**Kick-off: household robot vacuum and mop with lidar, and its charging dock**

Our retail customers want one machine for flats with hard floors, rugs and pets. It maps the rooms, vacuums and mops in one pass, and drives home to charge. We plan 100,000 sets a year.

What it must do:
- Drive and turn between chair legs 400 mm apart, and pass under furniture with 110 mm clear.
- Weigh no more than 4.2 kg with the tank empty.
- Cross rounded door sills 18 mm high.
- Hold at least 0.45 L of dust and 0.2 L of water. When someone lifts the robot, the tank must stay on with 5 N of water and wet cloth.
- Run at 14.4 V nominal, using 40 W on average, for 90 minutes. Recharge within 8 hours.
- Travel at 0.25 m/s, with 1,500 Pa of suction at the fan.
- Notice furniture touched anywhere on its front half, including from the side.
- Let the owner empty the dust without turning the robot over, and clear hair from the brushes without tools.

The dock stands against a wall in a space 200 mm wide, 160 deep and 110 high, with its cord plugged in. It takes our stocked 230 V cord with an IEC 60320 C7 connector. The set must pass IEC 60335-1 and 60335-2-2.

Works cost for the set is to stay under €85.

We mould plastics and assemble small appliances. We have no two-colour presses. Our line staff change with the season, so no lead may fit the next socket along if that socket is wired differently.

The designer's answer:

## What a flat asks of it

I plan on 3.7 kg, so 36 N on the floor. If a rug resists with a fifth of the weight, the wheels must push with 7 N. I size them for twice that: 0.25 N·m each gives 2 × 0.25 / 0.035 = 14 N. The other hard cases are the nose meeting a sill, a jammed roller, and the full tank hanging free when the robot is lifted.

## Layout: turning inside 400 mm

| Choice | Taken | Weighed | Why it loses |
|---|---|---|---|
| Body | Round, 350 mm | Square-fronted | To turn inside 400 mm its front corners may lie 200 from the centre, so with a front as deep as half its width it is only 283 wide |
| Lidar | Turret on top, 98 mm above the floor | Slot in the front | It sees only ahead; the turret still leaves 12 mm under furniture |
| Wheel travel | Swinging gearbox | Vertical slide | The motor would travel too, 28 mm down and out through the belly |
| Wheel motors | Brushed, Hall encoder | Brushless | Each needs its own three-phase driver, which the €85 aim does not allow for so small a load |

Three posts carry the turret's cap. Each is about 4.6 mm wide at a radius near 40, so together they hide about 20° of the view.

The wheels stand on the body's centre line. Battery and caster lie ahead of them. The dust bin sits behind the brush roller and lifts out under the lid, the fan is behind it, and the water tank slides on from the rear. Air therefore takes a short path from roller to bin to fan.

## A wheel that drops 28 mm while its motor stays put

Each gearbox is the swing arm, with the motor on the pivot's axis. The axle lies 62 mm behind the pivot and swings 27°.

Three spur stages (11:36, 11:42, 11:54) give 61.3:1. At 80 rpm a 70 mm wheel runs at 0.29 m/s. With 0.9 per stage, the motor gives 0.25 / (61.3 × 0.73) = 5.6 mN·m at 4,900 rpm. That is 2.9 W from a 6 W motor.

The driver limits a stalled wheel to 0.8 N·m. The last mesh then carries 0.8 / 0.0216 = 37 N. On a 4 mm face that is 37 / (4 × 0.8 × 0.35) = 33 MPa in the acetal pinion, half its yield of about 65 MPa, so a brief stall should not harm it. The output gear is glass-filled nylon, because it is also the wheel's shaft.

An extension spring pulls with 4 + 0.63 × 21 = 17 N, 30.6 mm above the pivot. That presses each tyre down with about 8 N. Two such forces are well under the robot's weight, so on flat floor the arms should rest on their stops and the ride height stays fixed.

## A roller that follows the floor

The brush housing floats on two pivots 54 mm ahead of the roller, about 4.5 mm up and 1.4 mm down. A silicone boot slides on a foam gasket around the bin's inlet, so the air path stays closed.

The roller needs 0.06 N·m at 1,000 rpm, or 6.3 W. Through two stages that is 7.8 W from a 10 W motor.

A side brush reaches 43 mm beyond the wall for corners.

## Sills, bumps and the hanging tank

The bottom cover starts 10 mm above the floor and slopes up at 47° to 20.5 mm. The bumper's lower edge is at 21.5 mm, so an 18 mm sill meets the slope first. The brush guard has its own ramp.

The bumper moves back 4 mm against two leaf springs and works two switches. Two pegs sit in V-shaped windows, so a push from the side also moves it back, by up to 2.8 mm.

Two prongs on the cover carry the tank. With 5 N of water and wet pad, and about 2 N of its own, acting 64 mm behind their root, each bends at 7 × 64 / 2 / 28.6 = 7.8 MPa. The mop pad is 4 mm thick in a 3.5 mm gap, so the tank presses it on the floor.

## Energy and the way home

Eight 18650 cells give 14.4 V × 5.2 Ah = 75 Wh. The charger takes 1 A, up to 16.8 W, from a 24 W supply in the dock.

Mains stays in the dock's closed tower, which is flame-retardant ABS. A mask splits the infrared beacon into left, middle and right beams. The robot's pads are 17 mm wide over 10 mm contacts, which allows for a crooked arrival.

## Pieces and how we make them

At 100,000 a year almost everything is injection moulded. Deep walls get 0.6° of draft, and edges where mould halves shut on each other get 3.5°.

| Family | Material | Process and what it asks |
|---|---|---|
| Chassis, shell, lid, hoods, turret | PC-ABS | Moulded; 2 to 2.4 mm walls; the shell's outlet holes all run one way, so slides can carry their pins |
| Cover, bumper, brush housing, arms, wheels, tank | ABS | Moulded |
| Bin and door; windows | PC, smoked or black | Moulded |
| Arm covers, caster fork, catches, six of the eleven gears | Acetal | Moulded; they slide or snap |
| First and brush clusters; output gear | PA6; PA6-GF30 | Moulded |
| Dock | ABS V0 | Moulded |
| Tyres, blades, scraper | TPE | Moulded singly, then stretched, glued or snapped on |
| Side brush | TPE over PA6 hub | Hub and tufts laid in the mould |
| Seals; mop pad | Foam; microfibre | Die cut |
| Springs, contacts | Spring steel, stainless steel, bronze, brass | Coiled or stamped |

Having no two-colour press settles the tyre. Its bore is 2.2% under the rim, eleven splines carry the torque, and a bead stops it walking off.

Lidar, blower, side-brush drive, pump, motors and battery are bought complete. A lidar or blower of our own would need development that the cost aim cannot carry.

## Wiring, assembly and cleaning

The main board lies across the front with sockets along its edges. Leads are plugged from above before the shell goes on; only the antenna's lead comes with the shell. Plugs close together differ in poles: wheels 8, sensors 7, fan 6, reset board 5.

1. Into the chassis from above: arms, hoods, springs, ducts, fan, bumper switches and lidar; the caster goes in from below.
2. From below: battery connector, charging pads, side drive, cliff sensors, brush unit.
3. Boards and leads, then shell and bumper.
4. Battery and bottom cover, then roller, guard and side brush.
5. Bin, turret cap, lid, front panel and tank.

The charging pads sit on the chassis, so the cover comes off without a lead. With tank and side brush removed, six screws open the way to the battery.

The guard unclips to free the roller, the side brush pulls off, and the caster's axle snaps out downward.

## Check against the brief

| Target | Verdict |
|---|---|
| 400 mm between legs | Met: 350; the side bristles reach further but bend |
| 110 mm clear | Met: 98 |
| 4.2 kg | To be weighed; estimate 3.7 |
| 18 mm sill | Not shown. The slope meets it below the bumper, but the tyre meets a square edge 61° up from its lowest point. Two tyres arriving together need a friction of tan 61° = 1.8 there, and 1.4 if the edge is rounded to 9 mm, more than plain rubber can be counted on for. Taller tread blocks must hook the edge, as wheels large enough to do without them would not fit under the lid; then test |
| 0.45 L dust | Met by volume: 205 × 46 × 64 mm, less filter, grip, collar and seal, is about 0.5 L; the inlet has no flap and only about 0.12 L lies below its edge, so how full it can run is to be tested; if dust falls back, the door needs a flap |
| 0.2 L water | Met: 18,000 mm² × 16 mm is about 0.28 L; the pump leaves some behind |
| Tank stays on | To be tested with jolts: the prongs see 7.8 MPa of the 40 or so that ABS bears, but the catches and the 2 mm wall behind the prongs must first be worked out |
| 90 min at 40 W | The pack meets it: 75 / 40 = 1.9 h. That the robot averages 40 W is to be measured: with every load at its full rating, about 55 W, it is 82 min, and the fan would have to run slower |
| Recharge in 8 h | Met on paper: 5.2 h, which leaves 2.8 h for the taper |
| 0.25 m/s | Met: 0.29 |
| 1,500 Pa | Met by the blower's 2,000 Pa rating; suction at the floor to be tested |
| Touch on the front half | To be tested, above all from the side; the rear feels nothing. Missed at the turret: an edge 80 to 98 mm up clears the bumper and strikes the cap, which works no switch. The cap must give under a push and work one; how it moves clear of the lidar and still holds down the bin, whose clip catches under its plate, has to be worked out |
| Emptying, hair | Met: the bin lifts out from above, and roller and side brush come out by hand; the caster's roller snaps out too, but a drive wheel needs a screwdriver |
| Dock space | Met: 172 × 138 × 93 with connector, which leaves 28 mm for the cord's bend |
| C7 cord | Met: the dock has a C8 inlet |
| IEC 60335 | To be tested; the power key stops the drives through firmware, so a hung controller could leave the roller turning on hair or a finger. Held down, the key must open the battery's main switch by a circuit of its own |
| Leads not interchangeable | Missed once: roller and lidar both have four poles and follow each other on the rear edge, 77 mm apart. The sockets of lidar and reset board must trade places, which puts five poles between the two; a wider plug for the roller would strike a screw boss of the turret |
| No two-colour parts | Met: each mould takes one plastic, the side brush's over inserts |
| €85 | Not costed, and every piece must be priced before release; brushed motors, bought modules and a charge-only dock serve it |

The roller motor's margin is thin, and deep rugs will show it first: its current and heat must be measured there before release.

Still open, and not yet in the model that follows:
- Power cut-off at the key: holds up release
- Touch at the turret: holds up release
- Grip on sills: holds up release of wheels and tyres
- Lidar and reset sockets: hold up release of the main board

design.py (build123d, millimetres) builds the pieces and their assembly, and ends with product, the parts list, where each made piece names the folder of its shop programs. Its other words: bodies: what moves as one, the first standing still; joins: how the copies of a body hold; joints: a tree, each at 0 in the pose drawn; after: joints that move first; stops: copies that meet at the end of a range; couples: gears, screws, belts and cables; followers: pushed along until they touch; rolls: how it runs on the floor; springs: their two ends; cables: drawn only; order: each copy with the way it comes from, and how far; show: about six seconds of the product at work; along: threaded on before the wire is fixed; bends: pressed aside as the other moves; limbs: a latch, tab or flap that bends as part of its piece; yearly: how many are made in a year; spec: the ratings, loads, sizes and flows of such a product; drives: what moves each axis; tools: tool points with their payload. Part 1 of 5:

FILE: design.py
"""Robot vacuum and mop with lidar, on its charging dock. x points forward, y to the robot's left."""
import math

from build123d import *
from build123d.topology import SkipClean


# ---- moulding
WALL = 2.4  # main walls
THIN = 2  # walls of the smaller mouldings
DRAFT = 0.6  # degrees, on every face deeper than SHALLOW
SHALLOW = 3
SHUT_OFF = 3.5  # degrees, on edges along which the mould's halves shut on each other
ROOT_R, THIN_R = WALL / 2, THIN / 2  # inside corners between walls
LEAN, SHUT_LEAN = math.tan(math.radians(DRAFT)), math.tan(math.radians(SHUT_OFF))
SIDES = (1, -1)  # left, right

# ---- thread-forming screws 2.9 and 2.2: pilot, clearance hole, boss
PILOT, CLEAR, BOSS = 2.3, 3.2, 6
FINE_PILOT, FINE_CLEAR, FINE_BOSS = 1.75, 2.4, 4.8
PILOT_DEPTH = 9
LEAD_IN = 0.4  # chamfer at the mouth of pilots, bores and seats
RIB = 1.6
GATE_RELIEF = 0.5  # room for the scar of a gate

# ---- body
BODY_R = 175
BELLY_Z = 10  # underside of the bottom cover
FLOOR_Z = 24  # underside of the chassis, lower edge of the wall
FLOOR_TOP = FLOOR_Z + WALL
ROOF_TOP = 58  # over the brush and battery bays
ROOF_Z = ROOF_TOP - WALL
TOP_Z = 80
DECK_TOP = TOP_Z - WALL
DECK_Z = DECK_TOP - WALL
RIM_TOP, RIM_R, RIM_ROUND = 79.6, 162.2, 4
BEAM_Y, BEAM_T, BEAM_TOP = 106, 3, 75  # the two long walls of the chassis
SHELL_POSTS = [(128, 84), (-24, 156), (-76.5, 140.5), (-151, 43)]  # each on both sides
POST_TOP, POST_D, POST_BORE = 64, 10.6, 7.4
REAR_WALL_TOP, FRONT_WALL_TOP, RIB_TOP = 72, 60, 38  # the chassis's rim and ribs
FLOOR_RIBS = [[(93, 22), (100, 22), (118, 54), (128, 84), (135, 88)], [(93, 54), (118, 54), (147, 65)], [(100, 22), (112, 15)], [(82, 120), (88, 120), (100, 126)], [(33, 14), (50, 14)],
              [(-24, 148), (-24, 156)], [(-43, 140), (-48.5, 140), (-76.5, 140.5), (-81.5, 150)], [(-76.5, 140.5), (-88, 108)], [(-48.5, 140), (-48.5, 116), (-62, 108)], [(-48.5, 140), (-54, 160)], [(88, 120), (96, 106), (83, 107.5)], [(-137, 38.5), (-151, 43), (-164, 46.8)]]  # each on both sides
COVER_RIBS = [[(52, 72), (109, 72)], [(100, 0), (100, 72)], [(100, 26.6), (136, 26.6)], [(41.5, 0), (41.5, 32)], [(46, 40), (46, 68)], [(60, 86), (60, 104), (72, 104)],
              [(-44.6, 140), (-41, 147)]]  # each on both sides
DECK_RIBS = [[(-101, 0), (-101, 96)], [(-101, 43), (-146, 43)], [(146, 0), (146, 34), (128, 62), (128, 79)], [(96, 62), (128, 62)], [(96, 62), (96, 84), (123, 84)],
             [(36, 70), (96, 70)], [(26, 93.1), (104, 93.1), (124, 86)]]  # each on both sides
DECK_RIB_Z = 70
COVER_SCREWS = [(114, 74), (41.5, 37)]  # each on both sides
COVER_SEAT_Z = 12.8
PRONG_SCREW, PRONG_SEAT_Z = (-39, 151), 17  # beside each prong that carries the tank
COVER_X, COVER_R, COVER_BACK = -3, 164, -45.6  # the cover's centre leaves the bumper its travel
COVER_TOP = BELLY_Z + WALL
COVER_RAMP_R, COVER_RAMP_Z = COVER_R - 10, 20.5  # foot and head of the slope that lifts the nose onto a sill
VENT_COLUMNS, VENT_ROWS, VENT_SPAN, VENT_PITCH, VENT_Z = 79, 11, 88, 3.3, 53
VENT_D, VENT_FINE_D, VENT_FIELD = 1.6, 1.2, 4  # across the flats; columns in a field

# ---- bumper
TRAVEL = 4
NOSE_R = BODY_R - WALL - TRAVEL  # the shell behind the bumper
SKIRT_Z = 36.5
GAP_Y, GAP_REAR, GAP_FRONT, GAP_SLANT = 161.5, -6, 3, 0.83  # the slanted gaps at the bumper's ends
FLANGE_R = 166
STRIP_Z, STRIP_TOP, STRIP_R, STRIP_END = 21.5, 32, 165.5, 0.1
STRIP_SCREW_R, STRIP_STEP, STRIP_BOSS_TOP = 169.3, 27.6, 35
STRIP_SEAT_Z = STRIP_Z + 1  # the screws are sunk, so that their heads pass over a sill
SWAY = 2.8  # pushed from a side, the bumper gives this much sideways and as much back
PEG, PEG_D, PEG_TAB_W = (50, 154.5), 4, 7  # on the strip, in V-shaped windows of the floor
EYE_W, EYE_H, EYE_Z = 72, 18, 54  # infrared window
LEAF_T, LEAF_W, LEAF_Z = 0.4, 4.6, 30  # bumper springs
LEAF_RUN = [(11.7, 20), (31.2, -48), (2.8, 0)]  # straight, then bend
LEAF_ANGLE, LEAF_R, LEAF_SCREW = 5, 156.1, (2.4, 6)  # the screw's head clamps the leaf's edge
BUMP_SWITCH_ANGLE, BUMP_SWITCH_R, BUMP_SWITCH_Z = 41, 161.1, 29
SWITCH_T, SWITCH_H, SWITCH_HOLES = 5.8, 6.5, 6.5  # the microswitches: thick, high, between their holes
LEVER_HINGE, LEVER_L, LEVER_FREE, LEVER_STOP = (-5.4, 5.3), 18, 18, 2  # slopes in degrees; it switches at 13, after 1.5 of its 4.9 mm

# ---- lid, front panel, turret
LID_R, SEAM = 161.5, 0.8
SEAM_X, SEAM_Y, STEP_X, STEP_Y = 47, 111, 11, 136
LID_RIBS, LID_RIB_PITCH = 5, 2.6
LID_TAB_W, FINGER_R, FINGER_Z = 44, 170.5, 74.6  # the lid's thin lip, and the recess in the rim under it
HINGE_X, HINGE_Z, HINGE_Y, HINGE_W = 58, 73, 71.6, 13
HINGE_PIN, NECK_IN, NECK_OUT, NECK_ROOT, LID_OPEN = 5, 13.1, 18.5, 35.5, 90
SPOKE_END, SPOKE_T, CHEEK_Z = 91.6, 5.8, 64.5
SADDLE_Z = HINGE_Z - HINGE_PIN / 2 - 0.1
ROOT_PAD, ROOT_PAD_T = (2, 39.5, 69.8, 103), 1.1  # spreads the load of a hinge arm into the lid
LIDAR_X = 47
TURRET_R, TURRET_SIDE_R, TURRET_CORNER_R = 39.5, 55, 31
TURRET_TOP, TURRET_EAVE, TURRET_RING = 98, 91, 82.5
TURRET_POSTS, TURRET_SILL, LIDAR_HEAD_R = (60, 180, 300), 80.5, 35
TURRET_SCREWS = [(6, 30), (86, 30)]  # each on both sides
TURRET_PLATE_Z, TURRET_SEAT_Z = DECK_TOP - THIN, 73
BUTTON_X, BUTTON_L, BUTTON_W, KEY_Y = 120, 47, 17, 12
KEY_FRAME_T, KEY_BRIDGE, KEY_ROCK = 1.2, 12, 2.4
PANEL_HOOKS = [(152, 42, 0), (36, 152, 90)]  # x, y, the way the barb looks; each on both sides
PANEL_CATCH_Z = 68.6
TOOL_X, TOOL_L, TOOL_W, TOOL_Z, TOOL_SCOOP = -138, 70, 24, 74.2, 11
TOOL_PEG, TOOL_BLADE = (TOOL_X + 6, -28), (TOOL_X - 5, TOOL_X + 2, -30, -20)
RESET_X, RESET_Y, LAMP_Y = 16.5, -87, -100

# ---- gears
MODULE, BACKLASH = 0.8, 0.08
PINION, FIRST, SECOND, OUTPUT = 11, 36, 42, 54
ROLLER_PINION, ROLLER_GEAR = 14, 32
SHIFT = 0.35  # added on the pinions, taken off the wheels
CLUSTER_L, FACE = 9.3, 4
GEAR_PIN, GEAR_PIN_L = 2, 16
GATE_R = 5  # where a cluster is gated
CAN_D, CAN_BOSS, CAN_SHAFT, CAN_SCREW = 27.7, 10, 2.3, 8  # motors of the 365 and 385 sizes
SUNK_HEAD = 5.6  # of their countersunk M2.5 screws
WHEEL_CAN_L, BRUSH_CAN_L = 32.6, 37.8

# ---- wheel modules
WHEEL_D, WHEEL_W, WHEEL_Y, RIM_D, TREADS = 70, 17.5, 121.25, 63, 22
SPLINES, SPLINE_H, TYRE_STRETCH = 11, 0.7, 0.978
RIM_BEAD_W, RIM_BEAD_H = 1.6, 0.8  # round the rim's middle, in a groove of the tyre
AXLE = (0, WHEEL_D / 2)
PIVOT = (62, 40)
DROP = 27  # degrees of the swing arm
CASE_Y, CASE_T, CASE_RIM = 130.8, 1.8, 142.2
ARM_OUT = CASE_RIM + CASE_T
ARM_SCREWS = [(22, 58.8), (49.7, 25.1), (-26.5, 44)]
ARM_EAR_R, ARM_NOSE_R = 4, 13
SLEEVE_D, TRUNNION_D = 32, 8
CRADLE_Y, TROUGH_Y = BEAM_Y - 1.5, 88  # inner ends of the sleeve's cradle and of the hollow under the motor
PIN_FLOAT = 0.25  # to either end of the cover's slot for the first gear pin
WELL = (-41.5, 80.5, BEAM_Y + BEAM_T, 146.3)  # x0, x1, y0, y1
WELL_R = 163.2
HOOD_TOP, HOOD_EAR_T = 67, 3
HOOD_SCREWS = [(-48.5, 116), (-48.5, 140), (88, 120)]
SPRING_Y, SPRING_Z, SPRING_D, SPRING_WIRE, SPRING_X0, SPRING_X1, SPRING_FREE = 137, 70.6, 6.6, 0.9, -22, 56, 61
SPRING_COILS, SPRING_TENSION = 56, 4  # close wound, with this many newtons of initial tension; free length inside its loops
SPRING_EYE_T, SPRING_BAR = 2.4, 2.2  # what its two loops go round
DROP_SWITCH, DROP_LEVER = (72, 122, 63.6), 7  # the lever's side of its case; the lever's slope on the cam
CAM_R, CAM_FROM, CAM_KNEE, CAM_FOOT = 21, 103, 80, 62  # round up to its knee, so that the switch trips at 22 degrees of the drop

# ---- caster
CASTER_X, CASTER_D, CASTER_TRAIL, CASTER_ROLL_D, CASTER_ROLL_W = 131, 45, 9, 22, 20
CASTER_Z = CASTER_ROLL_D / 2
CASTER_AXLE_D, CASTER_AXLE_L, CASTER_THROAT = 3, 26, 2.55  # the axle snaps into the fork from below
JAW_T, JAW_SLIT, JAW_ROOT, JAW_WALL = 1.3, 1.1, 15.5, 1.4  # the springy front side of each throat
FORK_SOLE, FORK_ROOF, CASTER_ROOF, CASTER_TOP, STEM_D, STEM_HEAD = 8.4, 25.2, 33, 42, 5, 1.6
FORK_DISH = 5  # the sole's rim turns up behind the cover's slope, and rides over sills
FORK_RIM = FORK_SOLE + FORK_DISH + 1

# ---- main brush
ROLLER = (4, 21)
ROLLER_D, CORE_D, CORE_Y0, CORE_Y1, SQUARE = 42, 18.4, -88, 80.3, 12
BLADE_Y0, BLADE_Y1, CHEVRON, BLADE_T, GROOVE_R = -86.5, 71.5, 4, 1.6, 6.9
ROLLER_MID = (BLADE_Y0 + BLADE_Y1) / 2
BAR_PITCH = 26
BAR_Y = (ROLLER_MID + BAR_PITCH, ROLLER_MID - BAR_PITCH)
BARREL_R, BARREL_Y0, BARREL_Y1 = 22, -95, 81.5
GUARD_Z, GUARD_TOP, GUARD_BACK, GUARD_Y = 3, 5, -35, 105
MOUTH = (-10.5, 18, -89.5, 81.5)
GUARD_TOE, GUARD_NOSE = (19.5, GUARD_Z), (31, 11)  # its front rises to above the belly, and rides over sills
GUARD_CLIP_Y, GUARD_CATCH_Z, GUARD_FRONT_CATCH_Z = 52, 13.5, 21
BRUSH_MOTOR = (29, 51)
BRUSH_PIVOT, BRUSH_ARM_Y, BRUSH_PIN = (58, 19), 74.2, 5
SINK, BRUSH_FOOT_X = 1.5, 33  # the unit's weight lies on the roller: its feet meet the cover only this many degrees lower
GEARBOX_FLOOR, GEARBOX_RIM = BARREL_Y1 + WALL, 99.1
GEARBOX_SCREWS = [(-11.5, 33), (36, 23), (42.8, 44)]
DUCT_X, DUCT_Y, DUCT_Z, DUCT_TOP = -16, 30, 35, 49.5
SPIGOT_L = 3

# ---- side brush
SIDE_BRUSH, SIDE_MOTOR = (92, -117), (98, -90)
SIDE_SCREWS = [(79, -102), (113, -84)]
SIDE_ARM_R, SIDE_TUFT_R, SIDE_ANGLE, SIDE_POST, SIDE_BARB_Z = 41, 69, -29, 5, 12
SIDE_HUB_D, SIDE_HUB_T, SIDE_BOSS_D, SIDE_HUB_TOP = 19, 1.8, 11, 14

# ---- bin
BIN_BACK, BIN_FRONT, BIN_Y, BIN_Z, BIN_TOP = -92.5, -2.2, 104.5, 27, 77.2
DOOR_FOOT, DOOR_SLOPE = -33, 0.26  # the plane between bin and door
DOOR_PIN = (-30.7, 29.8)
DOOR_OPEN, LATCH_Y, LATCH_L, CLIP_W, CLIP_BENDS = 95, 68, 12, 32, 7
CLIP_BACK, CLIP_FLOOR, CLIP_FOOT_Z, CLIP_LEAF_X, CLIP_T = -14.1, 68, 59.6, -2.4, 1.4
CLIP_LEAF_T, CLIP_LEAF_W = 1.3, 20
MAGNET, MAGNET_AT, MAGNET_X = (6, 3), (-97, 71.5), BIN_FRONT - 0.3  # tells that the bin is in
DOOR_SEAL_X, DOOR_SEAL_T, DOOR_SEAL_W, DOOR_SEAL_GAP = -38.6, 5, 5.6, 4
INLET_Y, INLET_Z0, INLET_Z1, GASKET_T = 27, 39.5, 48.5, 3
BOOT_LIP, BOOT_FLARE = 4, 13  # ahead of the bin's mouth; degrees
FILTER_Y, FILTER_Z0, FILTER_Z1, FILTER_DEEP, FILTER_BARB_W = 65, 31.5, 62, 9, 16
GRIP_W, GRIP_DEEP, GRIP_Z = 45, 12, 67
BIN_LIFT = 100

# ---- fan, ducts, speaker
FAN_X, FAN_R, FAN_Z, FAN_TOP, FAN_EYE = -137, 30, 43.2, 60, 28
FAN_LUG_Y, FAN_SEAT_Z = 38.5, 40
FAN_OUT = (-127, -108.5, -39)  # x0, x1 and end of its outlet
PLENUM_X, PLENUM_DEEP, PLENUM_Y, PLENUM_TOP = -96.2, 8.6, 70, 66
DUCT_FOOT, DUCT_GASKET_T, FILTER_SEAL_T = FLOOR_TOP + 1.4, 2, 4
EXHAUST_ANGLE, EXHAUST_R, EXHAUST_W, EXHAUST_TOP = -143, 167, 48, 69
EXHAUST_SCREWS = [(-139, -60), (-103, -121)]
FOAM_T = 8
SPEAKER_ANGLE, SPEAKER_R, SPEAKER_Z, SPEAKER_D = 146, 167, 52, 28

# ---- tank
TANK_R, TANK_FRONT, TANK_Z, TANK_RIM, TANK_TOP = 173.5, -46.2, 3.5, 21.6, 23.6
TANK_FLOOR = TANK_Z + THIN
WET_X, GALLERY_X, GALLERY_Y = -85, -56, 84
OUTLET_Y = (-75, -25, 25, 75)
TANK_CHIN, TANK_CHIN_Y, TANK_SWEEP = 10, 146, 9  # the front corners are rounded from below, and swept back by degrees
PRONG_Y, PRONG_W, PRONG_Z, PRONG_TOP, PRONG_END, BARB_X, BARB = 138, 4, 15, 21.55, -68, -55, 2.5
CATCH_X, CATCH_L, CATCH_H, CATCH_Z, CATCH_PUSH = -64.5, 23, 11.5, 13, 3
CATCH_END, CATCH_SPRING_L, CATCH_SPRING_D, CATCH_SPRING_WIRE = 128, 15, 5, 0.5
FILLER, FILLER_D, PLUG_ENDS, PLUG_W = (-102, -108), 11, ((-108, -103), (-80, -127)), 16
TANK_CONTACTS, PIN_SEAT_Z = [(-72, 117), (-75.5, 127)], 30
PIN_PRESS, PIN_RAMP_L, PIN_RAMP_ASIDE = 1, 3, 4  # how far the tank presses the sprung pins in; the ramp that does it
PUMP, PUMP_H, HOSE_D, HOSE_Z = (-70, 35), 12, 3.2, TANK_FLOOR + 4.6
INTAKE_DIP = 9  # degrees by which the intake hose falls, so that its mouth lies on the tank's floor
MOP_R, MOP_T = 165, 4  # thicker than the gap under the tank, which presses it on the floor
RAIL_Y, RAIL_TOP, RAIL_NOSE, RAIL_SLIT = 144, 9.6, -39.4, 1.3  # the pad's hem slides into it from a side
BEAD, BEAD_D = (-44.7, 6.5), 2.8

# ---- electrics
BATTERY_X, BATTERY = 71.4, (38, 135, 38)
BATTERY_PLUG_Y, BATTERY_PLUG_TOP, BATTERY_SOCKET_H = 56, 59.5, 5
BATTERY_PLUG_SCREWS = [(BATTERY_X + way * 11, BATTERY_PLUG_Y) for way in SIDES]
BOARD_Z, BOARD_T = 62, 1.6
BOARD_OUTLINE = [(90, -94), (116, -94), (118, -76), (150, -44), (150, 44), (118, 76), (116, 94), (90, 94)]
BOARD_SCREWS = [(100, 22), (118, 54)]  # each on both sides
KEY_H, KEY_GAP = 5.1, 0.25
SOCKETS = {  # on the main board: place at its edge, the way the mouth looks, poles; neighbours with unlike pins differ in their poles
    "left wheel": (90, 82.5, 180, 8), "right wheel": (90, -82.5, 180, 8), "left sensors": (139, 55, 45, 7), "right sensors": (139, -55, -45, 7),
    "reset": (90, -53.8, 180, 5), "fan": (108, -94, -90, 6), "lidar": (90, -38.8, 180, 4), "speaker and pump": (107.5, 94, 90, 4), "homing": (150, -22, 0, 4),
    "roller": (90, 38, 180, 4), "side brush": (90, -66.8, 180, 2), "charge": (150, 22, 0, 2)}
POWER_SOCKET, POWER_WIRE_H = (93, 54, 180, 3), 4.5  # the battery's
POWER_PINS_IN, POWER_PITCH = 13.4, 3.96  # JST VH: behind the mouth, and apart
RESET_BOARD = (RESET_X - 14.5, RESET_X + 23, LAMP_Y - 4, RESET_Y + 5)
RESET_BOARD_Z, RESET_SCREW, RESET_SOCKET = 66, (RESET_X + 7, LAMP_Y + 2), (RESET_X + 14, RESET_Y + 5, 90, 5)
LIDAR_FEET, LIDAR_FOOT_Z, LIDAR_MOTOR, LIDAR_BELT_Z = [(20, 29), (74, 29)], 66, (40, -50), 73.6
LIDAR_PULLEY_D, LIDAR_RING_D = 9, 60
CLIFFS, CLIFF_L, CLIFF_W, CLIFF_Z = [(16, 152.5), (82.5, 155)], 26, 9, 16.5  # angle, radius; each on both sides, sunk in the cover's slope
CLIFF_EAR, CLIFF_PLUG = 17, (5, 9, 6)  # from the sensor's middle to its screw; its socket stands through the floor
ANTENNA = (150, 158, -15, 15)
PAD_X, PAD_Y, PAD, PAD_T, PAD_TAB, PAD_FOLD = 125.5, 40, 17, 0.4, 6, 4
PEDESTAL = (23, 21)  # carries a pad on the chassis, flush with the cover
HOMING_X, HOMING_SCREW = 159, (162, 14.5)

# ---- dock, along its own axis
DOCK_YAW, DOCK_ASIDE = -7, 11
DOCK_TIP, DOCK_FRONT, DOCK_BACK, DOCK_Y, DOCK_TOP, DOCK_ROUND = 107, 189, 245, 65, 93, 15
DOCK_RIM, DOCK_SILL, DOCK_WINDOW_END = 90.5, 17, 208
RAMP_EDGE, RAMP_TOP, RECESS_Y, RECESS_END = 1.6, 7.5, 22, 157
DOCK_BASE_Z, DOCK_BASE_TOP = 1, 3
DOCK_POST, DOCK_POST_TOP = (230, 49), 78
DOCK_INLET, INLET_L, INLET_FLANGE_T = (216.5, 15), 17, 2
SUPPLY_X, SUPPLY, SUPPLY_Z = 217, (44, 70, 22), 12
BEACON, BEACON_Z, BEACON_SCREW, BEACON_SOCKET = (196, 228, 32), 78, (201, 25), (228, 0, 0, 4)
MASK, MASK_Z, MASK_T = (195, 206.2, 19), 68.8, 1.4  # front, back, half its width
BEAM_PITCH, BEAM_SLIT = 8, 1.4
CONTACT_W, CONTACT_T, CONTACT_ROOT, CONTACT_PEGS = 10, 0.4, 171, (168, 161)
CONTACT_LEAF, CONTACT_LIFT, CONTACT_SLOPE = 26, 2, 60  # the length that springs; degrees
CONTACT_NOSE, CONTACT_NOSE_SLOPE = 5.6, 40  # the lead-in by which the robot's belly presses the contact down
DOCK_FEET = [(222, 20), (146, 41)]


# ======================================================================= sketches and features
def mirrored_places(places):
    return [(x, side * y) for x, y in places for side in SIDES]


def polar(radius, angle, about=(0, 0)):
    return about[0] + radius * math.cos(math.radians(angle)), about[1] + radius * math.sin(math.radians(angle))


def bearing_to(a, b):
    return math.degrees(math.atan2(b[1] - a[1], b[0] - a[0]))


def meeting(a, to_a, b, to_b):
    """The point at these distances from a and b, left of the way from a to b."""
    far = math.dist(a, b)
    return polar(to_a, bearing_to(a, b) + math.degrees(math.acos((to_a ** 2 + far ** 2 - to_b ** 2) / (2 * to_a * far))), a)


def rect(x0, x1, y0, y1, radius=0):
    with BuildSketch() as sketch:
        with Locations(((x0 + x1) / 2, (y0 + y1) / 2)):
            RectangleRounded(abs(x1 - x0), abs(y1 - y0), radius) if radius else Rectangle(abs(x1 - x0), abs(y1 - y0))
    return sketch.sketch


def discs(diameter, *places):
    with BuildSketch() as sketch:
        with Locations(*(places or [(0, 0)])):
            Circle(diameter / 2)
    return sketch.sketch


def slot(a, b, width):
    with BuildSketch() as sketch:
        with Locations(((a[0] + b[0]) / 2, (a[1] + b[1]) / 2)):
            SlotCenterToCenter(math.dist(a, b), width, rotation=bearing_to(a, b))
    return sketch.sketch


def polygon(*corners):
    """Corners are (x, y), or (x, y, radius)."""
    with BuildSketch() as sketch:
        with BuildLine():
            Polyline(*[c[:2] for c in corners], close=True)
        make_face()
        for c in corners:
            if len(c) == 3:
                fillet(sketch.vertices().sort_by_distance((*c[:2], 0))[0], c[2])
    return sketch.sketch


def hull(*circles):
    """The outline of a taut band round circles (x, y, radius), given anticlockwise."""
    pairs = list(zip(circles, circles[1:] + circles[:1]))
    normals = [bearing_to(a, b) - math.degrees(math.acos((a[2] - b[2]) / math.dist(a[:2], b[:2]))) for a, b in pairs]
    with BuildSketch() as sketch:
        with BuildLine():
            for k, (a, b) in enumerate(pairs):
                CenterArc(a[:2], a[2], normals[k - 1], (normals[k] - normals[k - 1]) % 360)
                Line(polar(a[2], normals[k], a), polar(b[2], normals[k], b))
        make_face()
    return sketch.sketch


def grown(outline, by):
    with BuildSketch() as sketch:
        add(outline)
        offset(amount=by, kind=Kind.INTERSECTION)
    return sketch.sketch


def ribs(lines):
    """A thin web along each line of points."""
    return Sketch() + [slot(a, b, RIB).face() for line in lines for a, b in zip(line, line[1:])]


def sector(start, end):
    return polygon((0, 0), polar(260, start), polar(260, end))


def both(outline):
    """An outline on the left, with its mirror image on the right."""
    with BuildSketch() as sketch:
        add(outline)
        mirror(about=Plane.XZ)
    return sketch.sketch


def plane_at(axis, level):
    """Sketches lie in (x, y) along z, in (x, z) along y, and in (y, z) along x."""
    return {"z": Plane.XY.offset(level), "y": Plane.XZ.offset(-level), "x": Plane.YZ.offset(level)}[axis]


def prism(outline, start, end, axis="z", draft=None):
    """The outline extruded from start to end; if it is deep, it narrows on the way by the draft."""
    plane, way = plane_at(axis, start), Vector(*[(end - start) * (axis == a) for a in "xyz"])
    draft = DRAFT * (way.length > SHALLOW + 0.01) if draft is None else draft
    solids = []
    for face in outline.faces():
        solid = Solid.extrude(plane * face, way)
        if draft:
            walls = [f for f in solid.faces() if abs(f.normal_at().dot(way.normalized())) < 0.5]
            solid = solid.draft(walls, Plane(plane.origin, z_dir=way), draft)
        solids.append(solid)
    return Part(solids)


def turned(*profile, at=(0, 0)):
    """A profile of (radius, z) revolved about an upright axis."""
    return Pos(*at) * Part([Solid.revolve(Plane.XZ * polygon(*profile).face(), 360, Axis.Z)])


def edges_on(shape, level, axis="z"):
    """Those that lie in the plane at that level."""
    return [edge for edge in shape.edges() if all(abs(tuple(edge @ share)["xyz".index(axis)] - level) < 0.001 for share in (0, 0.5, 1))]


def roots(shape, level, toward, axis="z"):
    """The inside corners of the walls that rise from the face at that level, toward another level."""
    walls = [face for face in shape.faces() if (tuple(face.center(CenterOf.BOUNDING_BOX))["xyz".index(axis)] - level) * (toward - level) > 0.01]
    return [edge for wall in walls for edge in edges_on(wall, level, axis)]


def rounded(solid, level, radius, axis="z"):
    """The solid with its edges at that level rounded."""
    return Part([one.fillet(radius, edges_on(one, level, axis)) for one in solid.solids()])


def rounded_room(room, mouth, radius):
    """A room with all its edges rounded but those at its mouth."""
    return Part([one.fillet(radius, one.edges() - edges_on(one, mouth)) for one in room.solids()])


def pad(outline, start, end, axis="z", draft=None):
    add(prism(outline, start, end, axis, draft))


def pocket(outline, start, end, axis="z", draft=None):
    add(prism(outline, start, end, axis, draft), mode=Mode.SUBTRACT)


def block(outline, start, end, axis="z"):
    pad(outline, start, end, axis, 0)


def bore(outline, start, end, axis="z"):
    pocket(outline, start, end, axis, 0)


def remove(solid):
    add(solid, mode=Mode.SUBTRACT)


def lead_in(diameter, places, mouth, toward, axis="z"):
    pocket(discs(diameter + 2 * LEAD_IN, *places), mouth, mouth + math.copysign(LEAD_IN + 0.1, toward - mouth), axis, 45)


def screw_bosses(places, root, top, depth=PILOT_DEPTH):
    """Bosses from root to top, with pilots for 2.9 screws."""
    pad(discs(BOSS, *places), root, top)
    pocket(discs(PILOT + 0.05, *places), top, top + math.copysign(depth, root - top))
    lead_in(PILOT + 0.05, places, top, root)


def hook(root, catch, ramp=0, width=6):
    """A snap arm at x = 0 from z = root; its barb looks to +x and bears at z = catch. With a ramp it lets go to a pull."""
    way = math.copysign(1, catch - root)
    side = polygon((-1.6, root), (-0.12, root), (0, catch), (0.6, catch + way * ramp), (0.6, catch + way * 0.9), (-0.6, catch + way * 2.4), (-1.35, catch + way * 2.4))
    return prism(side, -width, width, "y", 0) & prism(rect(-3, 3, -width / 2, width / 2), root, catch + way * 3)


def strip_path(run, thickness, radius):
    """Side view of a bent strip that starts at the origin along +x, its underside on y = 0; run: (straight, bend) pairs."""
    at, heading, low, high = (0, thickness / 2), 0, [], []
    for straight, bend in run:
        end = polar(straight, heading, at)
        for edges, turn in ((low, -90), (high, 90)):
            edges.append([polar(thickness / 2, heading + turn, p) for p in (at, end)])
        at = end
        if bend:
            inward = math.copysign(90, bend)
            centre = polar(radius + thickness / 2, heading + inward, end)
            arc = [(polar(radius + thickness / 2, heading + share * bend - inward, centre), heading + share * bend) for share in (0, 0.5, 1)]
            for edges, turn in ((low, -90), (high, 90)):
                edges.append([polar(thickness / 2, h + turn, p) for p, h in arc])
            at, heading = arc[-1]
    with BuildSketch() as sketch:
        with BuildLine():
            for points in low + high + [[low[0][0], high[0][0]], [low[-1][-1], high[-1][-1]]]:
                Line(*points) if len(points) == 2 else ThreePointArc(*points)
        make_face()
    return sketch.sketch


def gear(teeth, shift):
    """An involute outline of 20 degrees, with a tooth on +x."""
    involute = lambda angle: math.tan(angle) - angle
    pressure, pitch_r = math.radians(20), MODULE * teeth / 2
    base_r, tip_r, root_r = pitch_r * math.cos(pressure), pitch_r + MODULE * (0.95 + shift), pitch_r - MODULE * (1.25 - shift)
    thick = MODULE * (math.pi / 2 + 2 * shift * math.tan(pressure)) - BACKLASH
    half = lambda r: math.degrees(thick / (2 * pitch_r) + involute(pressure) - involute(math.acos(base_r / max(r, base_r))))
    foot_r = max(base_r, root_r)
    radii = (foot_r, (foot_r + tip_r) / 2, tip_r)
    edges = []
    for k in range(teeth):
        middle = 360 * k / teeth
        for side in SIDES:
            edges.append(Edge.make_three_point_arc(*[polar(r, middle + side * half(r)) for r in radii]))
            if foot_r > root_r:
                edges.append(Edge.make_line(polar(root_r, middle + side * half(foot_r)), polar(foot_r, middle + side * half(foot_r))))
        edges.append(Edge.make_line(polar(tip_r, middle - half(tip_r)), polar(tip_r, middle + half(tip_r))))
        edges.append(Edge.make_line(polar(root_r, middle + half(foot_r)), polar(root_r, middle + 360 / teeth - half(foot_r))))
    with BuildSketch() as sketch:
        add(Face(Wire(edges)))
    return sketch.sketch


def centres(a, b):
    return MODULE * (a + b) / 2


def meshed(angle, teeth, at, other_teeth, other_at):
    """The angle at which a gear stands in mesh with one that stands at angle."""
    line = bearing_to(at, other_at)
    return line + 180 + 180 / other_teeth - (angle - line) * teeth / other_teeth


def motor_screws(motor, gear_at):
    return [polar(CAN_SCREW, bearing_to(motor, gear_at) + turn, motor) for turn in (90, -90)]


SECOND_AT = polar(centres(PINION, OUTPUT), 0, AXLE)
FIRST_AT = meeting(SECOND_AT, centres(PINION, SECOND), PIVOT, centres(PINION, FIRST))
BRUSH_CLUSTER_AT = meeting(BRUSH_MOTOR, centres(PINION, SECOND), ROLLER, centres(ROLLER_PINION, ROLLER_GEAR))
STRIP_SCREWS = [k * STRIP_STEP for k in range(-3, 4)]
FAN_LUGS = [(FAN_X, side * FAN_LUG_Y) for side in SIDES]
DUCT_CORNER = math.dist((DUCT_X, DUCT_TOP), BRUSH_PIVOT)
FLOAT = round(math.degrees(math.asin((ROOF_Z - BRUSH_PIVOT[1]) / DUCT_CORNER) - math.asin((DUCT_TOP - BRUSH_PIVOT[1]) / DUCT_CORNER)), 1)


# ======================================================================= body
def beside_gap(x, far):
    """All that lies between the slanted line of a bumper gap through x, and far."""
    out = x - GAP_SLANT * (190 - GAP_Y)
    return polygon((far, 190), (out, 190), (x, GAP_Y), (x, -GAP_Y), (out, -190), (far, -190))


def door_x(z, ahead=0):
    """The slanted plane between bin and door, or one ahead of it."""
    return DOOR_FOOT + ahead + DOOR_SLOPE * (z - BIN_Z)


def ahead_of_door(ahead, z0, z1, far):
    return polygon((door_x(z0, ahead), z0), (far, z0), (far, z1), (door_x(z1, ahead), z1))


def turret_outline(more=0):
    """A slightly squared circle."""
    with BuildSketch() as sketch:
        Rectangle(4 * TURRET_R, 4 * TURRET_R)
        for angle in (0, 90, 180, 270):
            with Locations(Location(polar(TURRET_R - TURRET_SIDE_R, angle), angle + 180)):
                Circle(TURRET_SIDE_R + more, mode=Mode.INTERSECT)
        fillet(sketch.vertices(), TURRET_CORNER_R + more)
    return Pos(LIDAR_X, 0) * sketch.sketch


def turret_plate_outline():
    half = [(-0.8, 46), (21, 68, 5), (56, 68, 5), (95, 38, 8)]
    return polygon(*half, *[(c[0], -c[1], *c[2:]) for c in half[::-1]])


def well_outline(more=0):
    x0, x1, y0, y1 = WELL
    return rect(x0 - more, x1 + more, y0, y1 + more) & discs(2 * (WELL_R + more))


def cliff_outlines(more=0):
    half = (CLIFF_L - CLIFF_W) / 2
    return Sketch([Rot(0, 0, side * angle) * slot((r, -half), (r, half), CLIFF_W + 2 * more).face() for angle, r in CLIFFS for side in SIDES])


def cliff_places():
    """Each sensor's ear lies along its +y."""
    return [Rot(0, 0, side * angle) * Location((r, 0, 0), (0, 0, 90 - 90 * side)) for angle, r in CLIFFS for side in SIDES]


def cliff_socket(more=0):
    return rect(-CLIFF_PLUG[0] / 2 - more, CLIFF_PLUG[0] / 2 + more, -CLIFF_PLUG[1] / 2 - more, CLIFF_PLUG[1] / 2 + more)


def cliff_screws():
    return mirrored_places([polar(CLIFF_EAR, angle + 90, polar(r, angle)) for angle, r in CLIFFS])


def cover_screws():
    """Place, and height of the seat."""
    return [(at, seat) for places, seat in ((COVER_SCREWS, COVER_SEAT_Z), ([PRONG_SCREW], PRONG_SEAT_Z)) for at in mirrored_places(places)]


def pedestals(more=0):
    half_x, half_y = PEDESTAL[0] / 2 + more, PEDESTAL[1] / 2 + more
    return both(rect(PAD_X - half_x, PAD_X + half_x, PAD_Y - half_y, PAD_Y + half_y, 3 + more))


def peg_windows():
    """The springs push each peg into the point of its V, which centres the bumper."""
    (x, y), r = PEG, PEG_D / 2
    return both(hull((x, y, r), (x - SWAY, y + SWAY, r), (x - TRAVEL - 0.5, y + SWAY, r), (x - TRAVEL - 0.5, y - SWAY, r), (x - SWAY, y - SWAY, r)))


def bump_switch_screws():
    return mirrored_places([polar(way * SWITCH_HOLES / 2, BUMP_SWITCH_ANGLE + 90, polar(BUMP_SWITCH_R, BUMP_SWITCH_ANGLE)) for way in SIDES])


def battery_plug_outline(more=0):
    return rect(BATTERY_X - 7 - more, BATTERY_X + 7 + more, BATTERY_PLUG_Y - 5 - more, BATTERY_PLUG_Y + 5 + more)


def battery_outline(more):
    return rect(BATTERY_X - BATTERY[0] / 2 - more, BATTERY_X + BATTERY[0] / 2 + more, -BATTERY[1] / 2 - more, BATTERY[1] / 2 + more, 1 + more)


def brush_bay():
    return rounded_room(prism(rect(-40, 31, -BEAM_Y, BEAM_Y), FLOOR_Z, ROOF_Z) & prism(ahead_of_door(4.6 + WALL, 20, 60, 40), -120, 120, "y", 0), FLOOR_Z, ROOT_R)


def bay_openings():
    """For the bellows, and for the brush motor with its gears."""
    outlines = rect(-32, -15.5, -DUCT_Y - 7.5, DUCT_Y + 7.5), polygon((1.5, 34.5), (36, 34.5), (36, 42.5), (48.5, 42.5), (48.5, CRADLE_Y), (1.5, CRADLE_Y))
    return [prism(outline, FLOOR_Z, ROOF_TOP + 1, draft=SHUT_OFF) for outline in outlines]


def brush_saddles(reach=6):
    return both(rect(BRUSH_PIVOT[0] - reach, BRUSH_PIVOT[0] + reach, BRUSH_ARM_Y + 4, BRUSH_ARM_Y + 7))


def leaf_screws():
    return mirrored_places([polar(LEAF_SCREW[1], LEAF_ANGLE + 90, polar(LEAF_R + LEAF_SCREW[0], LEAF_ANGLE))])


def leaf_place(side):
    """The root of a bumper spring: its x runs along the rim, its y outward."""
    along, start = polar(1, side * (LEAF_ANGLE + 90)), polar(LEAF_R, side * LEAF_ANGLE)
    return Plane((*start, LEAF_Z + LEAF_W / 2), x_dir=(*along, 0), z_dir=(0, 0, -side)).location

def make_chassis():
    """Floor, bays, wells and posts in one moulding."""
    posts, board_posts = mirrored_places(SHELL_POSTS), mirrored_places(BOARD_SCREWS)
    well_back, caster = BIN_BACK - THIN, (CASTER_X, 0)
    floor = discs(2 * NOSE_R) + (discs(2 * (BODY_R - WALL - 0.3)) & beside_gap(GAP_REAR - 4, -200))
    cradle = SLEEVE_D / 2 + 0.15
    with BuildPart() as chassis:
        pad(discs(2 * BODY_R), FLOOR_Z, FLOOR_TOP)
        # rims, beams, bin well and wheel wells
        pad((discs(2 * 171.8) - discs(2 * 169.3)) & rect(-180, -30, -180, 180), FLOOR_TOP, REAR_WALL_TOP)
        pad((discs(2 * 162.2) - discs(2 * 159.8)) & both(sector(23, 36) + sector(46, 57)), FLOOR_TOP, FRONT_WALL_TOP)
        frame = polygon((well_back - WALL, PLENUM_Y + 0.5), (well_back, PLENUM_Y + 0.5), (well_back, BEAM_Y, ROOT_R), (WELL[1] + WALL, BEAM_Y), (WELL[1] + WALL, BEAM_Y + BEAM_T),
                        (well_back - WALL, BEAM_Y + BEAM_T, ROOT_R + WALL))
        pad(both(frame), FLOOR_TOP, BEAM_TOP)
        pad(both(well_outline(WALL) + rect(WELL[0] - WALL, WELL[1] + WALL, BEAM_Y + 1.5, WELL[2] + 1)), FLOOR_TOP, PIVOT[1])
        # brush bay, whose slanted back is the front of the bin well; battery bay; caster well
        bay = prism(rect(-40, 33.4, -BEAM_Y - 1.5, BEAM_Y + 1.5), FLOOR_TOP, ROOF_TOP) & prism(ahead_of_door(4.6, FLOOR_Z, 60, 40), -120, 120, "y", 0)
        add(bay.solid().fillet(ROOT_R + WALL, bay.edges().filter_by(Axis.Y).group_by(Axis.Z)[-1]))
        pad(both(rect(BIN_FRONT + 0.2, BIN_FRONT + 2.2, CLIP_W / 2 + 3, BEAM_Y + 1.5)), ROOF_TOP, BEAM_TOP)
        add(rounded(prism(battery_outline(0.6 + WALL), FLOOR_TOP, ROOF_TOP), ROOF_TOP, ROOT_R + WALL))
        add(rounded(prism(discs(CASTER_D + 3 + 2 * THIN, caster), FLOOR_TOP, CASTER_ROOF + WALL), CASTER_ROOF + WALL, ROOT_R + THIN))
        pad(pedestals(), FLOOR_Z, BELLY_Z)
        for level, toward in ((FLOOR_TOP, TOP_Z), (ROOF_TOP, TOP_Z), (FLOOR_Z, BELLY_Z)):
            fillet(roots(chassis.part, level, toward), ROOT_R)
        add(prism(floor, 0, TOP_Z, draft=0), mode=Mode.INTERSECT)
        pocket(rect(-200, WALL + 0.2 + GATE_RELIEF - BODY_R, -30, 30), FLOOR_Z, TOP_Z, draft=-DRAFT)  # a flat for the gate
        # the floor stays flat under the two ducts
        bore(exhaust_plan(THIN + 0.1) + rect(well_back - 2 * WALL, well_back + WALL, -PLENUM_Y - 0.3, PLENUM_Y + 0.3), FLOOR_TOP, FLOOR_TOP + ROOT_R)
        pocket(both(sector(134, 157) - discs(300)), REAR_WALL_TOP, 33)  # open before speaker and outlet duct
        pad(both(ribs(FLOOR_RIBS)), FLOOR_TOP, RIB_TOP)
        pocket(both(well_outline()), PIVOT[1], FLOOR_TOP - 0.2, draft=DRAFT)
        pocket(both(well_outline() - rect(-60, 100, 100, WELL[2] + 0.2)), FLOOR_TOP, FLOOR_Z, draft=0)
        # cradles of the motor sleeves: a keel carries each beam on under its cradle
        for side in SIDES:
            block(discs(2 * (cradle + WALL), PIVOT) & rect(0, 100, 0, FLOOR_Z), side * (CRADLE_Y - WALL), side * WELL[2], "y")
            bore(discs(2 * cradle, PIVOT) + polygon((PIVOT[0] - cradle, PIVOT[1]), (PIVOT[0] + cradle, PIVOT[1]), (PIVOT[0] + cradle + 0.6, 80), (PIVOT[0] - cradle - 0.6, 80)),
                 side * CRADLE_Y, side * (WELL[2] + 1), "y")
            bore(discs(CAN_D + 1, PIVOT), side * TROUGH_Y, side * CRADLE_Y, "y")
            bore(discs(TRUNNION_D + 0.3, PIVOT), side * WELL[2], side * 152, "y")
        screw_bosses(mirrored_places(HOOD_SCREWS), FLOOR_TOP, PIVOT[1], 12)
        # the brush's room and the saddles of its pivots
        remove(brush_bay())
        remove(bay_openings())
        pad(brush_saddles(), FLOOR_Z, BRUSH_PIVOT[1])
        bore(discs(BRUSH_PIN + 0.3, BRUSH_PIVOT), -90, 90, "y")
        # the battery's room with two ribs that hold the pack down, and the seat of its connector
        remove(rounded(prism(battery_outline(0.6), FLOOR_Z, ROOF_Z), ROOF_Z, ROOT_R))
        pad(both(rect(BATTERY_X - 15, BATTERY_X + 15, 40, 41.6)), ROOF_Z, COVER_TOP + BATTERY[2])
        bore(battery_plug_outline(0.3), ROOF_Z, ROOF_TOP)
        pad(discs(FINE_BOSS, *BATTERY_PLUG_SCREWS), ROOF_TOP, ROOF_Z + 9.6)
        pocket(discs(FINE_PILOT + 0.05, *BATTERY_PLUG_SCREWS), ROOF_Z, ROOF_Z + 8.6)
        # the caster's room and bush, and the posts of the homing receiver
        remove(rounded(prism(discs(CASTER_D + 3, caster), FLOOR_Z, CASTER_ROOF), CASTER_ROOF, ROOT_R))
        pad(discs(STEM_D + 5, caster), CASTER_ROOF + WALL, CASTER_TOP)
        fillet(roots(chassis.part, CASTER_ROOF + WALL, CASTER_TOP), ROOT_R)
        bore(discs(STEM_D + 0.2, caster), CASTER_ROOF, CASTER_TOP)
        screw_bosses(mirrored_places([HOMING_SCREW]), FLOOR_TOP, EYE_Z - 5, 21)
        # hollow posts for the shell and the main board
        pad(discs(POST_D, *posts), FLOOR_TOP, POST_TOP)
        pocket(discs(POST_BORE, *posts), FLOOR_Z, POST_TOP - WALL)
        bore(discs(CLEAR, *posts), POST_TOP - WALL, POST_TOP)
        pad(discs(9, *board_posts), FLOOR_TOP, BOARD_Z - 10)
        pocket(discs(5.4, *board_posts), FLOOR_Z, BOARD_Z - 12)
        screw_bosses(board_posts, BOARD_Z - 10, BOARD_Z, 10)
        # bosses for lidar, turret cap, reset board, fan and outlet duct
        screw_bosses(mirrored_places(LIDAR_FEET), ROOF_TOP, LIDAR_FOOT_Z, 8.6)
        screw_bosses(mirrored_places(TURRET_SCREWS), ROOF_TOP, TURRET_SEAT_Z - 1.6, 13)
        screw_bosses([RESET_SCREW], ROOF_TOP, RESET_BOARD_Z, 8.6)
        pad(rect(RESET_X - 4, RESET_X + 4, RESET_Y - 1, RESET_Y + 0.6), ROOF_TOP, RESET_BOARD_Z)
        screw_bosses(FAN_LUGS + EXHAUST_SCREWS, FLOOR_TOP, FAN_SEAT_Z, 13)
        pad(rect(FAN_OUT[0], FAN_OUT[1], FAN_OUT[2] + 4, FAN_OUT[2] + 6), FLOOR_TOP, FAN_Z)
        speaker_wall = prism(rect(SPEAKER_R - 3, SPEAKER_R, -17, 17), FLOOR_TOP, SPEAKER_Z) - prism(discs(SPEAKER_D + 0.1, (0, SPEAKER_Z)), 150, 180, "x", 0)
        add(Rot(0, 0, SPEAKER_ANGLE) * speaker_wall)
        # from below: bosses of cover and side brush, seats of the cliff sensors and of the tank's contact pins
        screw_bosses(mirrored_places(COVER_SCREWS), FLOOR_Z, COVER_SEAT_Z + THIN, 9.6)
        pad(discs(BOSS, *mirrored_places([PRONG_SCREW])), FLOOR_TOP, FLOOR_TOP + SHALLOW)
        screw_bosses(mirrored_places([PRONG_SCREW]), FLOOR_Z, PRONG_SEAT_Z + THIN, 8.6)
        pad(discs(BOSS, *SIDE_SCREWS), FLOOR_TOP, 34)
        pocket(discs(PILOT + 0.05, *SIDE_SCREWS), FLOOR_Z, 32.4)
        pad(cliff_outlines(1.4) - cliff_outlines(0.2) - [place * rect(-3.3, 3.3, 0, CLIFF_EAR) for place in cliff_places()], FLOOR_Z, FLOOR_Z - SHALLOW)
        pad(discs(FINE_BOSS, *cliff_screws()), FLOOR_TOP, FLOOR_Z + 9.6)
        pocket(discs(FINE_PILOT + 0.05, *cliff_screws()), FLOOR_Z, FLOOR_Z + 8.2)
        bore(discs(22, SIDE_MOTOR) + [place * cliff_socket(0.4).face() for place in cliff_places()], FLOOR_Z, FLOOR_TOP)
        # hollow pedestals of the charging pads, with slots for their tabs
        pocket(pedestals(-THIN), FLOOR_TOP, COVER_TOP)
        bore(both(Sketch([rect(PAD_X + way * (PAD / 2 - 2 * PAD_T), PAD_X + way * (PAD / 2 + 0.4), PAD_Y - PAD_TAB / 2 - 0.2, PAD_Y + PAD_TAB / 2 + 0.2).face() for way in SIDES])), BELLY_Z, COVER_TOP)
        pad(discs(8.6, *TANK_CONTACTS), FLOOR_TOP, PIN_SEAT_Z)
        pocket(discs(5.12, *TANK_CONTACTS), PIN_SEAT_Z, FLOOR_Z)
        # the bumper's springs, switches, bosses and stops
        for side in SIDES:
            with Locations(Location((*polar(LEAF_R, side * LEAF_ANGLE), 0), (0, 0, side * LEAF_ANGLE))):
                add(prism(rect(-2, 0, side * 0.2, side * 2.6) + rect(-2, 0, side * 9.4, side * 11.8), FLOOR_TOP, LEAF_Z + LEAF_W))
                add(prism(rect(-0.8, 0.8, side * 0.6, side * 11.4), FLOOR_TOP, LEAF_Z))
                add(prism(discs(BOSS, (LEAF_SCREW[0], side * LEAF_SCREW[1])) & rect(LEAF_T - 0.04, 9, -20, 20), FLOOR_TOP, LEAF_Z + LEAF_W))
            with Locations(Rot(0, 0, side * BUMP_SWITCH_ANGLE)):
                add(prism(slot(*mirrored_places([(BUMP_SWITCH_R, SWITCH_HOLES / 2)]), FINE_BOSS), FLOOR_TOP, BUMP_SWITCH_Z))
        pocket(discs(1.65, *bump_switch_screws()), BUMP_SWITCH_Z, FLOOR_Z)
        pocket(discs(PILOT + 0.05, *leaf_screws()), LEAF_Z + LEAF_W, FLOOR_Z)
        for angle in STRIP_SCREWS:
            x, y = polar(STRIP_SCREW_R, angle)
            bore(discs(FINE_BOSS + 2 * TRAVEL + 0.6, (x, y)) + slot((x, y), (x + 20, y), FINE_BOSS + 1), FLOOR_Z, FLOOR_TOP + ROOT_R)
        bore(peg_windows(), FLOOR_Z, FLOOR_TOP + ROOT_R)
    return chassis.part


def strip_room():
    """On the flanks the bumper's strip slides in over the cover's rim."""
    return prism(both(sector(24, 92) - discs(2 * (COVER_R - 14))), STRIP_Z - 0.3, FLOOR_Z)


def make_bottom_cover():
    centre = (COVER_X, 0)
    outside = turned((0, BELLY_Z), (COVER_RAMP_R, BELLY_Z, 6), (COVER_R - 0.1, COVER_RAMP_Z, 3), (COVER_R, FLOOR_Z), (0, FLOOR_Z), at=centre)
    inside = turned((0, COVER_TOP), (COVER_RAMP_R - 0.8, COVER_TOP, 4), (COVER_R - 2.1, COVER_RAMP_Z + 0.5, 1.5), (COVER_R - 2, FLOOR_Z + 1), (0, FLOOR_Z + 1), at=centre)
    with BuildPart() as cover:
        add(outside & prism(rect(COVER_BACK, 200, -200, 200), FLOOR_Z, 0))
        remove(inside & prism(rect(COVER_BACK + THIN, 200, -200, 200), FLOOR_Z + 1, 0))
        remove(strip_room())
        # ribs beside the brush, saddles of its pivots, a low rim round the battery
        pad(both(rect(COVER_BACK + 1, 50, BEAM_Y + 0.8, BEAM_Y + 2.6)), COVER_TOP, FLOOR_Z)
        pad(brush_saddles(), COVER_TOP, BRUSH_PIVOT[1])
        bore(discs(BRUSH_PIN + 0.3, BRUSH_PIVOT), -90, 90, "y")
        pad(both(ribs(COVER_RIBS)), COVER_TOP, 21)
        pad(battery_outline(1.9) - battery_outline(0.3), COVER_TOP, COVER_TOP + SHALLOW)
        # barbed prongs that carry the tank
        prong = polygon((COVER_BACK + 1, PRONG_Y), (BARB_X, PRONG_Y), (BARB_X, PRONG_Y - BARB), (BARB_X - 1, PRONG_Y - BARB), (BARB_X - 6, PRONG_Y), (PRONG_END + 3, PRONG_Y),
                        (PRONG_END, PRONG_Y + 2), (PRONG_END, PRONG_Y + PRONG_W), (COVER_BACK + 1, PRONG_Y + PRONG_W))
        pad(both(prong), PRONG_Z, PRONG_TOP)
        # openings for brush, wheels, caster and side brush
        bore(rect(GUARD_BACK - 1.5, 32, -BEAM_Y, BEAM_Y, 2), BELLY_Z, COVER_TOP)
        bore(both(polygon((-41, 110, 2), (45, 110, 2), (45, 129), (55, 129, 2), (55, 146.3, 2), (-32, 146.3, 2), (-41, 134, 2))), BELLY_Z, COVER_TOP + 2)
        pocket(discs(CASTER_D + 3.2, (CASTER_X, 0)), COVER_RAMP_Z, BELLY_Z)
        pocket(discs(32, SIDE_BRUSH), FLOOR_Z, BELLY_Z)
        pocket(cliff_outlines(0.4), COVER_RAMP_Z + 0.5, BELLY_Z)
        # windows of the charging pads, the type plate's recess, sunk screws
        bore(pedestals(0.3), BELLY_Z, COVER_TOP)
        pocket(rect(53, 85, -50, 50, 4), BELLY_Z, BELLY_Z + 0.3)
        for at, seat in cover_screws():
            add(prism(discs(10.4, at), COVER_TOP - 0.2, seat + THIN) & outside)
            pocket(discs(7, at), BELLY_Z, seat)
            bore(discs(CLEAR, at), seat, seat + THIN)
    return cover.part


def wall_r(z, less=0):
    return BODY_R - less - LEAN * (z - FLOOR_Z)


def vent_y(column):
    return polar(BODY_R, column * VENT_SPAN / (VENT_COLUMNS - 1))[1]


def vent_fields(less=0):
    """The rear outlet in fields, each with its room and its holes, which get finer toward the border."""
    last_column, last_row, fields = VENT_COLUMNS // 2, VENT_ROWS // 2, []
    for first in range(-last_column, last_column + 1, VENT_FIELD):
        columns, holes = range(first, min(first + VENT_FIELD, last_column + 1)), []
        for column in columns:
            from_end, y = last_column - abs(column), vent_y(column)
            rows = min(last_row, last_row - 2 + from_end)
            for row in range(-rows, rows + 1):
                z, d = VENT_Z + row * VENT_PITCH, VENT_D if abs(row) < last_row - 1 and from_end > 2 else VENT_FINE_D
                inner = math.sqrt(wall_r(z, WALL) ** 2 - (abs(y) + 0.6 * d) ** 2) - 0.3
                mouth = Plane((-inner, y, z), x_dir=(0, 1, 0), z_dir=(-1, 0, 0)) * RegularPolygon((d - less) / 2, 6, major_radius=False).face()  # six-sided, not round
                holes.append(Solid.extrude(mouth, (-7, 0, 0)))  # all along x, as the slides draw their pins
        half = (last_row + 1) * VENT_PITCH
        room = prism(rect(vent_y(columns[0] - 0.5), vent_y(columns[-1] + 0.5), VENT_Z - half, VENT_Z + half), -2 * BODY_R, 0, "x", 0) - wall_cone(WALL + 1)
        fields.append((room, holes))
    return fields


def panel_hook_places():
    return [Location((x, side * y, 0), (0, 0, side * way)) for x, y, way in PANEL_HOOKS for side in SIDES]


def button_outline(more=0):
    half = (BUTTON_L - BUTTON_W) / 2
    return slot((BUTTON_X, -half), (BUTTON_X, half), BUTTON_W + 2 * more)


def key_frame(more=0):
    """The opening in the frame of the rocker, or its outer edge."""
    half = BUTTON_W / 2 + KEY_BRIDGE + more
    return rect(BUTTON_X - half, BUTTON_X + half, -BUTTON_L / 2 - 1 - more, BUTTON_L / 2 + 1 + more, 0.5 + more)


def tool_recess(more=0):
    return rect(TOOL_X - TOOL_W / 2 - more, TOOL_X + TOOL_W / 2 + more, -TOOL_L / 2 - more, TOOL_L / 2 + more, 2 + more)


def tool_scoop(more=0):
    """A slope down to the tool's edge, for a fingertip."""
    x, half = TOOL_X + TOOL_W / 2, TOOL_L / 2 - 2 + more
    side = polygon((x - 1, TOOL_Z + 1 - more), (x, TOOL_Z + 1 - more), (x + TOOL_SCOOP, DECK_TOP - more), (x - 1, DECK_TOP - more))
    return prism(side, -half, half, "y", 0)


def finger_recess(more=0):
    return rect(-BODY_R - 9, TOOL_X - TOOL_W / 2 - 1.2 + more, -LID_TAB_W / 2 - 2 - more, LID_TAB_W / 2 + 2 + more, 6)


def hinge_saddles(more=0):
    half, y = HINGE_PIN / 2 + 0.2 + more, SPOKE_END + 0.3
    return both(rect(HINGE_X - half, HINGE_X + half, y, y + 5 + more))


def saddle_mouths():
    """The way through each cheek widens upward, so that the mould's halves shut on leaning faces."""
    half = HINGE_PIN / 2 + 0.2
    return prism(both(rect(HINGE_X - half, HINGE_X + half, SPOKE_END + 0.3, SPOKE_END + 1.3)), SADDLE_Z, DECK_TOP, draft=-SHUT_OFF)


def hinge_slots():
    """Each is wider under the front panel, where the arm's spoke goes in."""
    return both(rect(NECK_ROOT - 0.4, HINGE_X, HINGE_Y - 0.3, HINGE_Y + HINGE_W + 0.3) + rect(HINGE_X - SPOKE_T / 2 - 0.3, HINGE_X + SPOKE_T / 2 + 1, HINGE_Y - 0.3, SPOKE_END + 0.3))


def homing_notch():
    return prism(rect(160, 180, -25.5, 25.5), SKIRT_Z - 1, EYE_Z + 8, draft=SHUT_OFF)


def rear_room():
    return turned((0, FLOOR_Z - 1), (wall_r(FLOOR_Z - 1, WALL), FLOOR_Z - 1), (wall_r(RIM_TOP, WALL), RIM_TOP - WALL - 0.3, 1.6), (RIM_R + WALL, RIM_TOP - WALL - 0.3), (RIM_R + 1.2, DECK_Z), (0, DECK_Z))
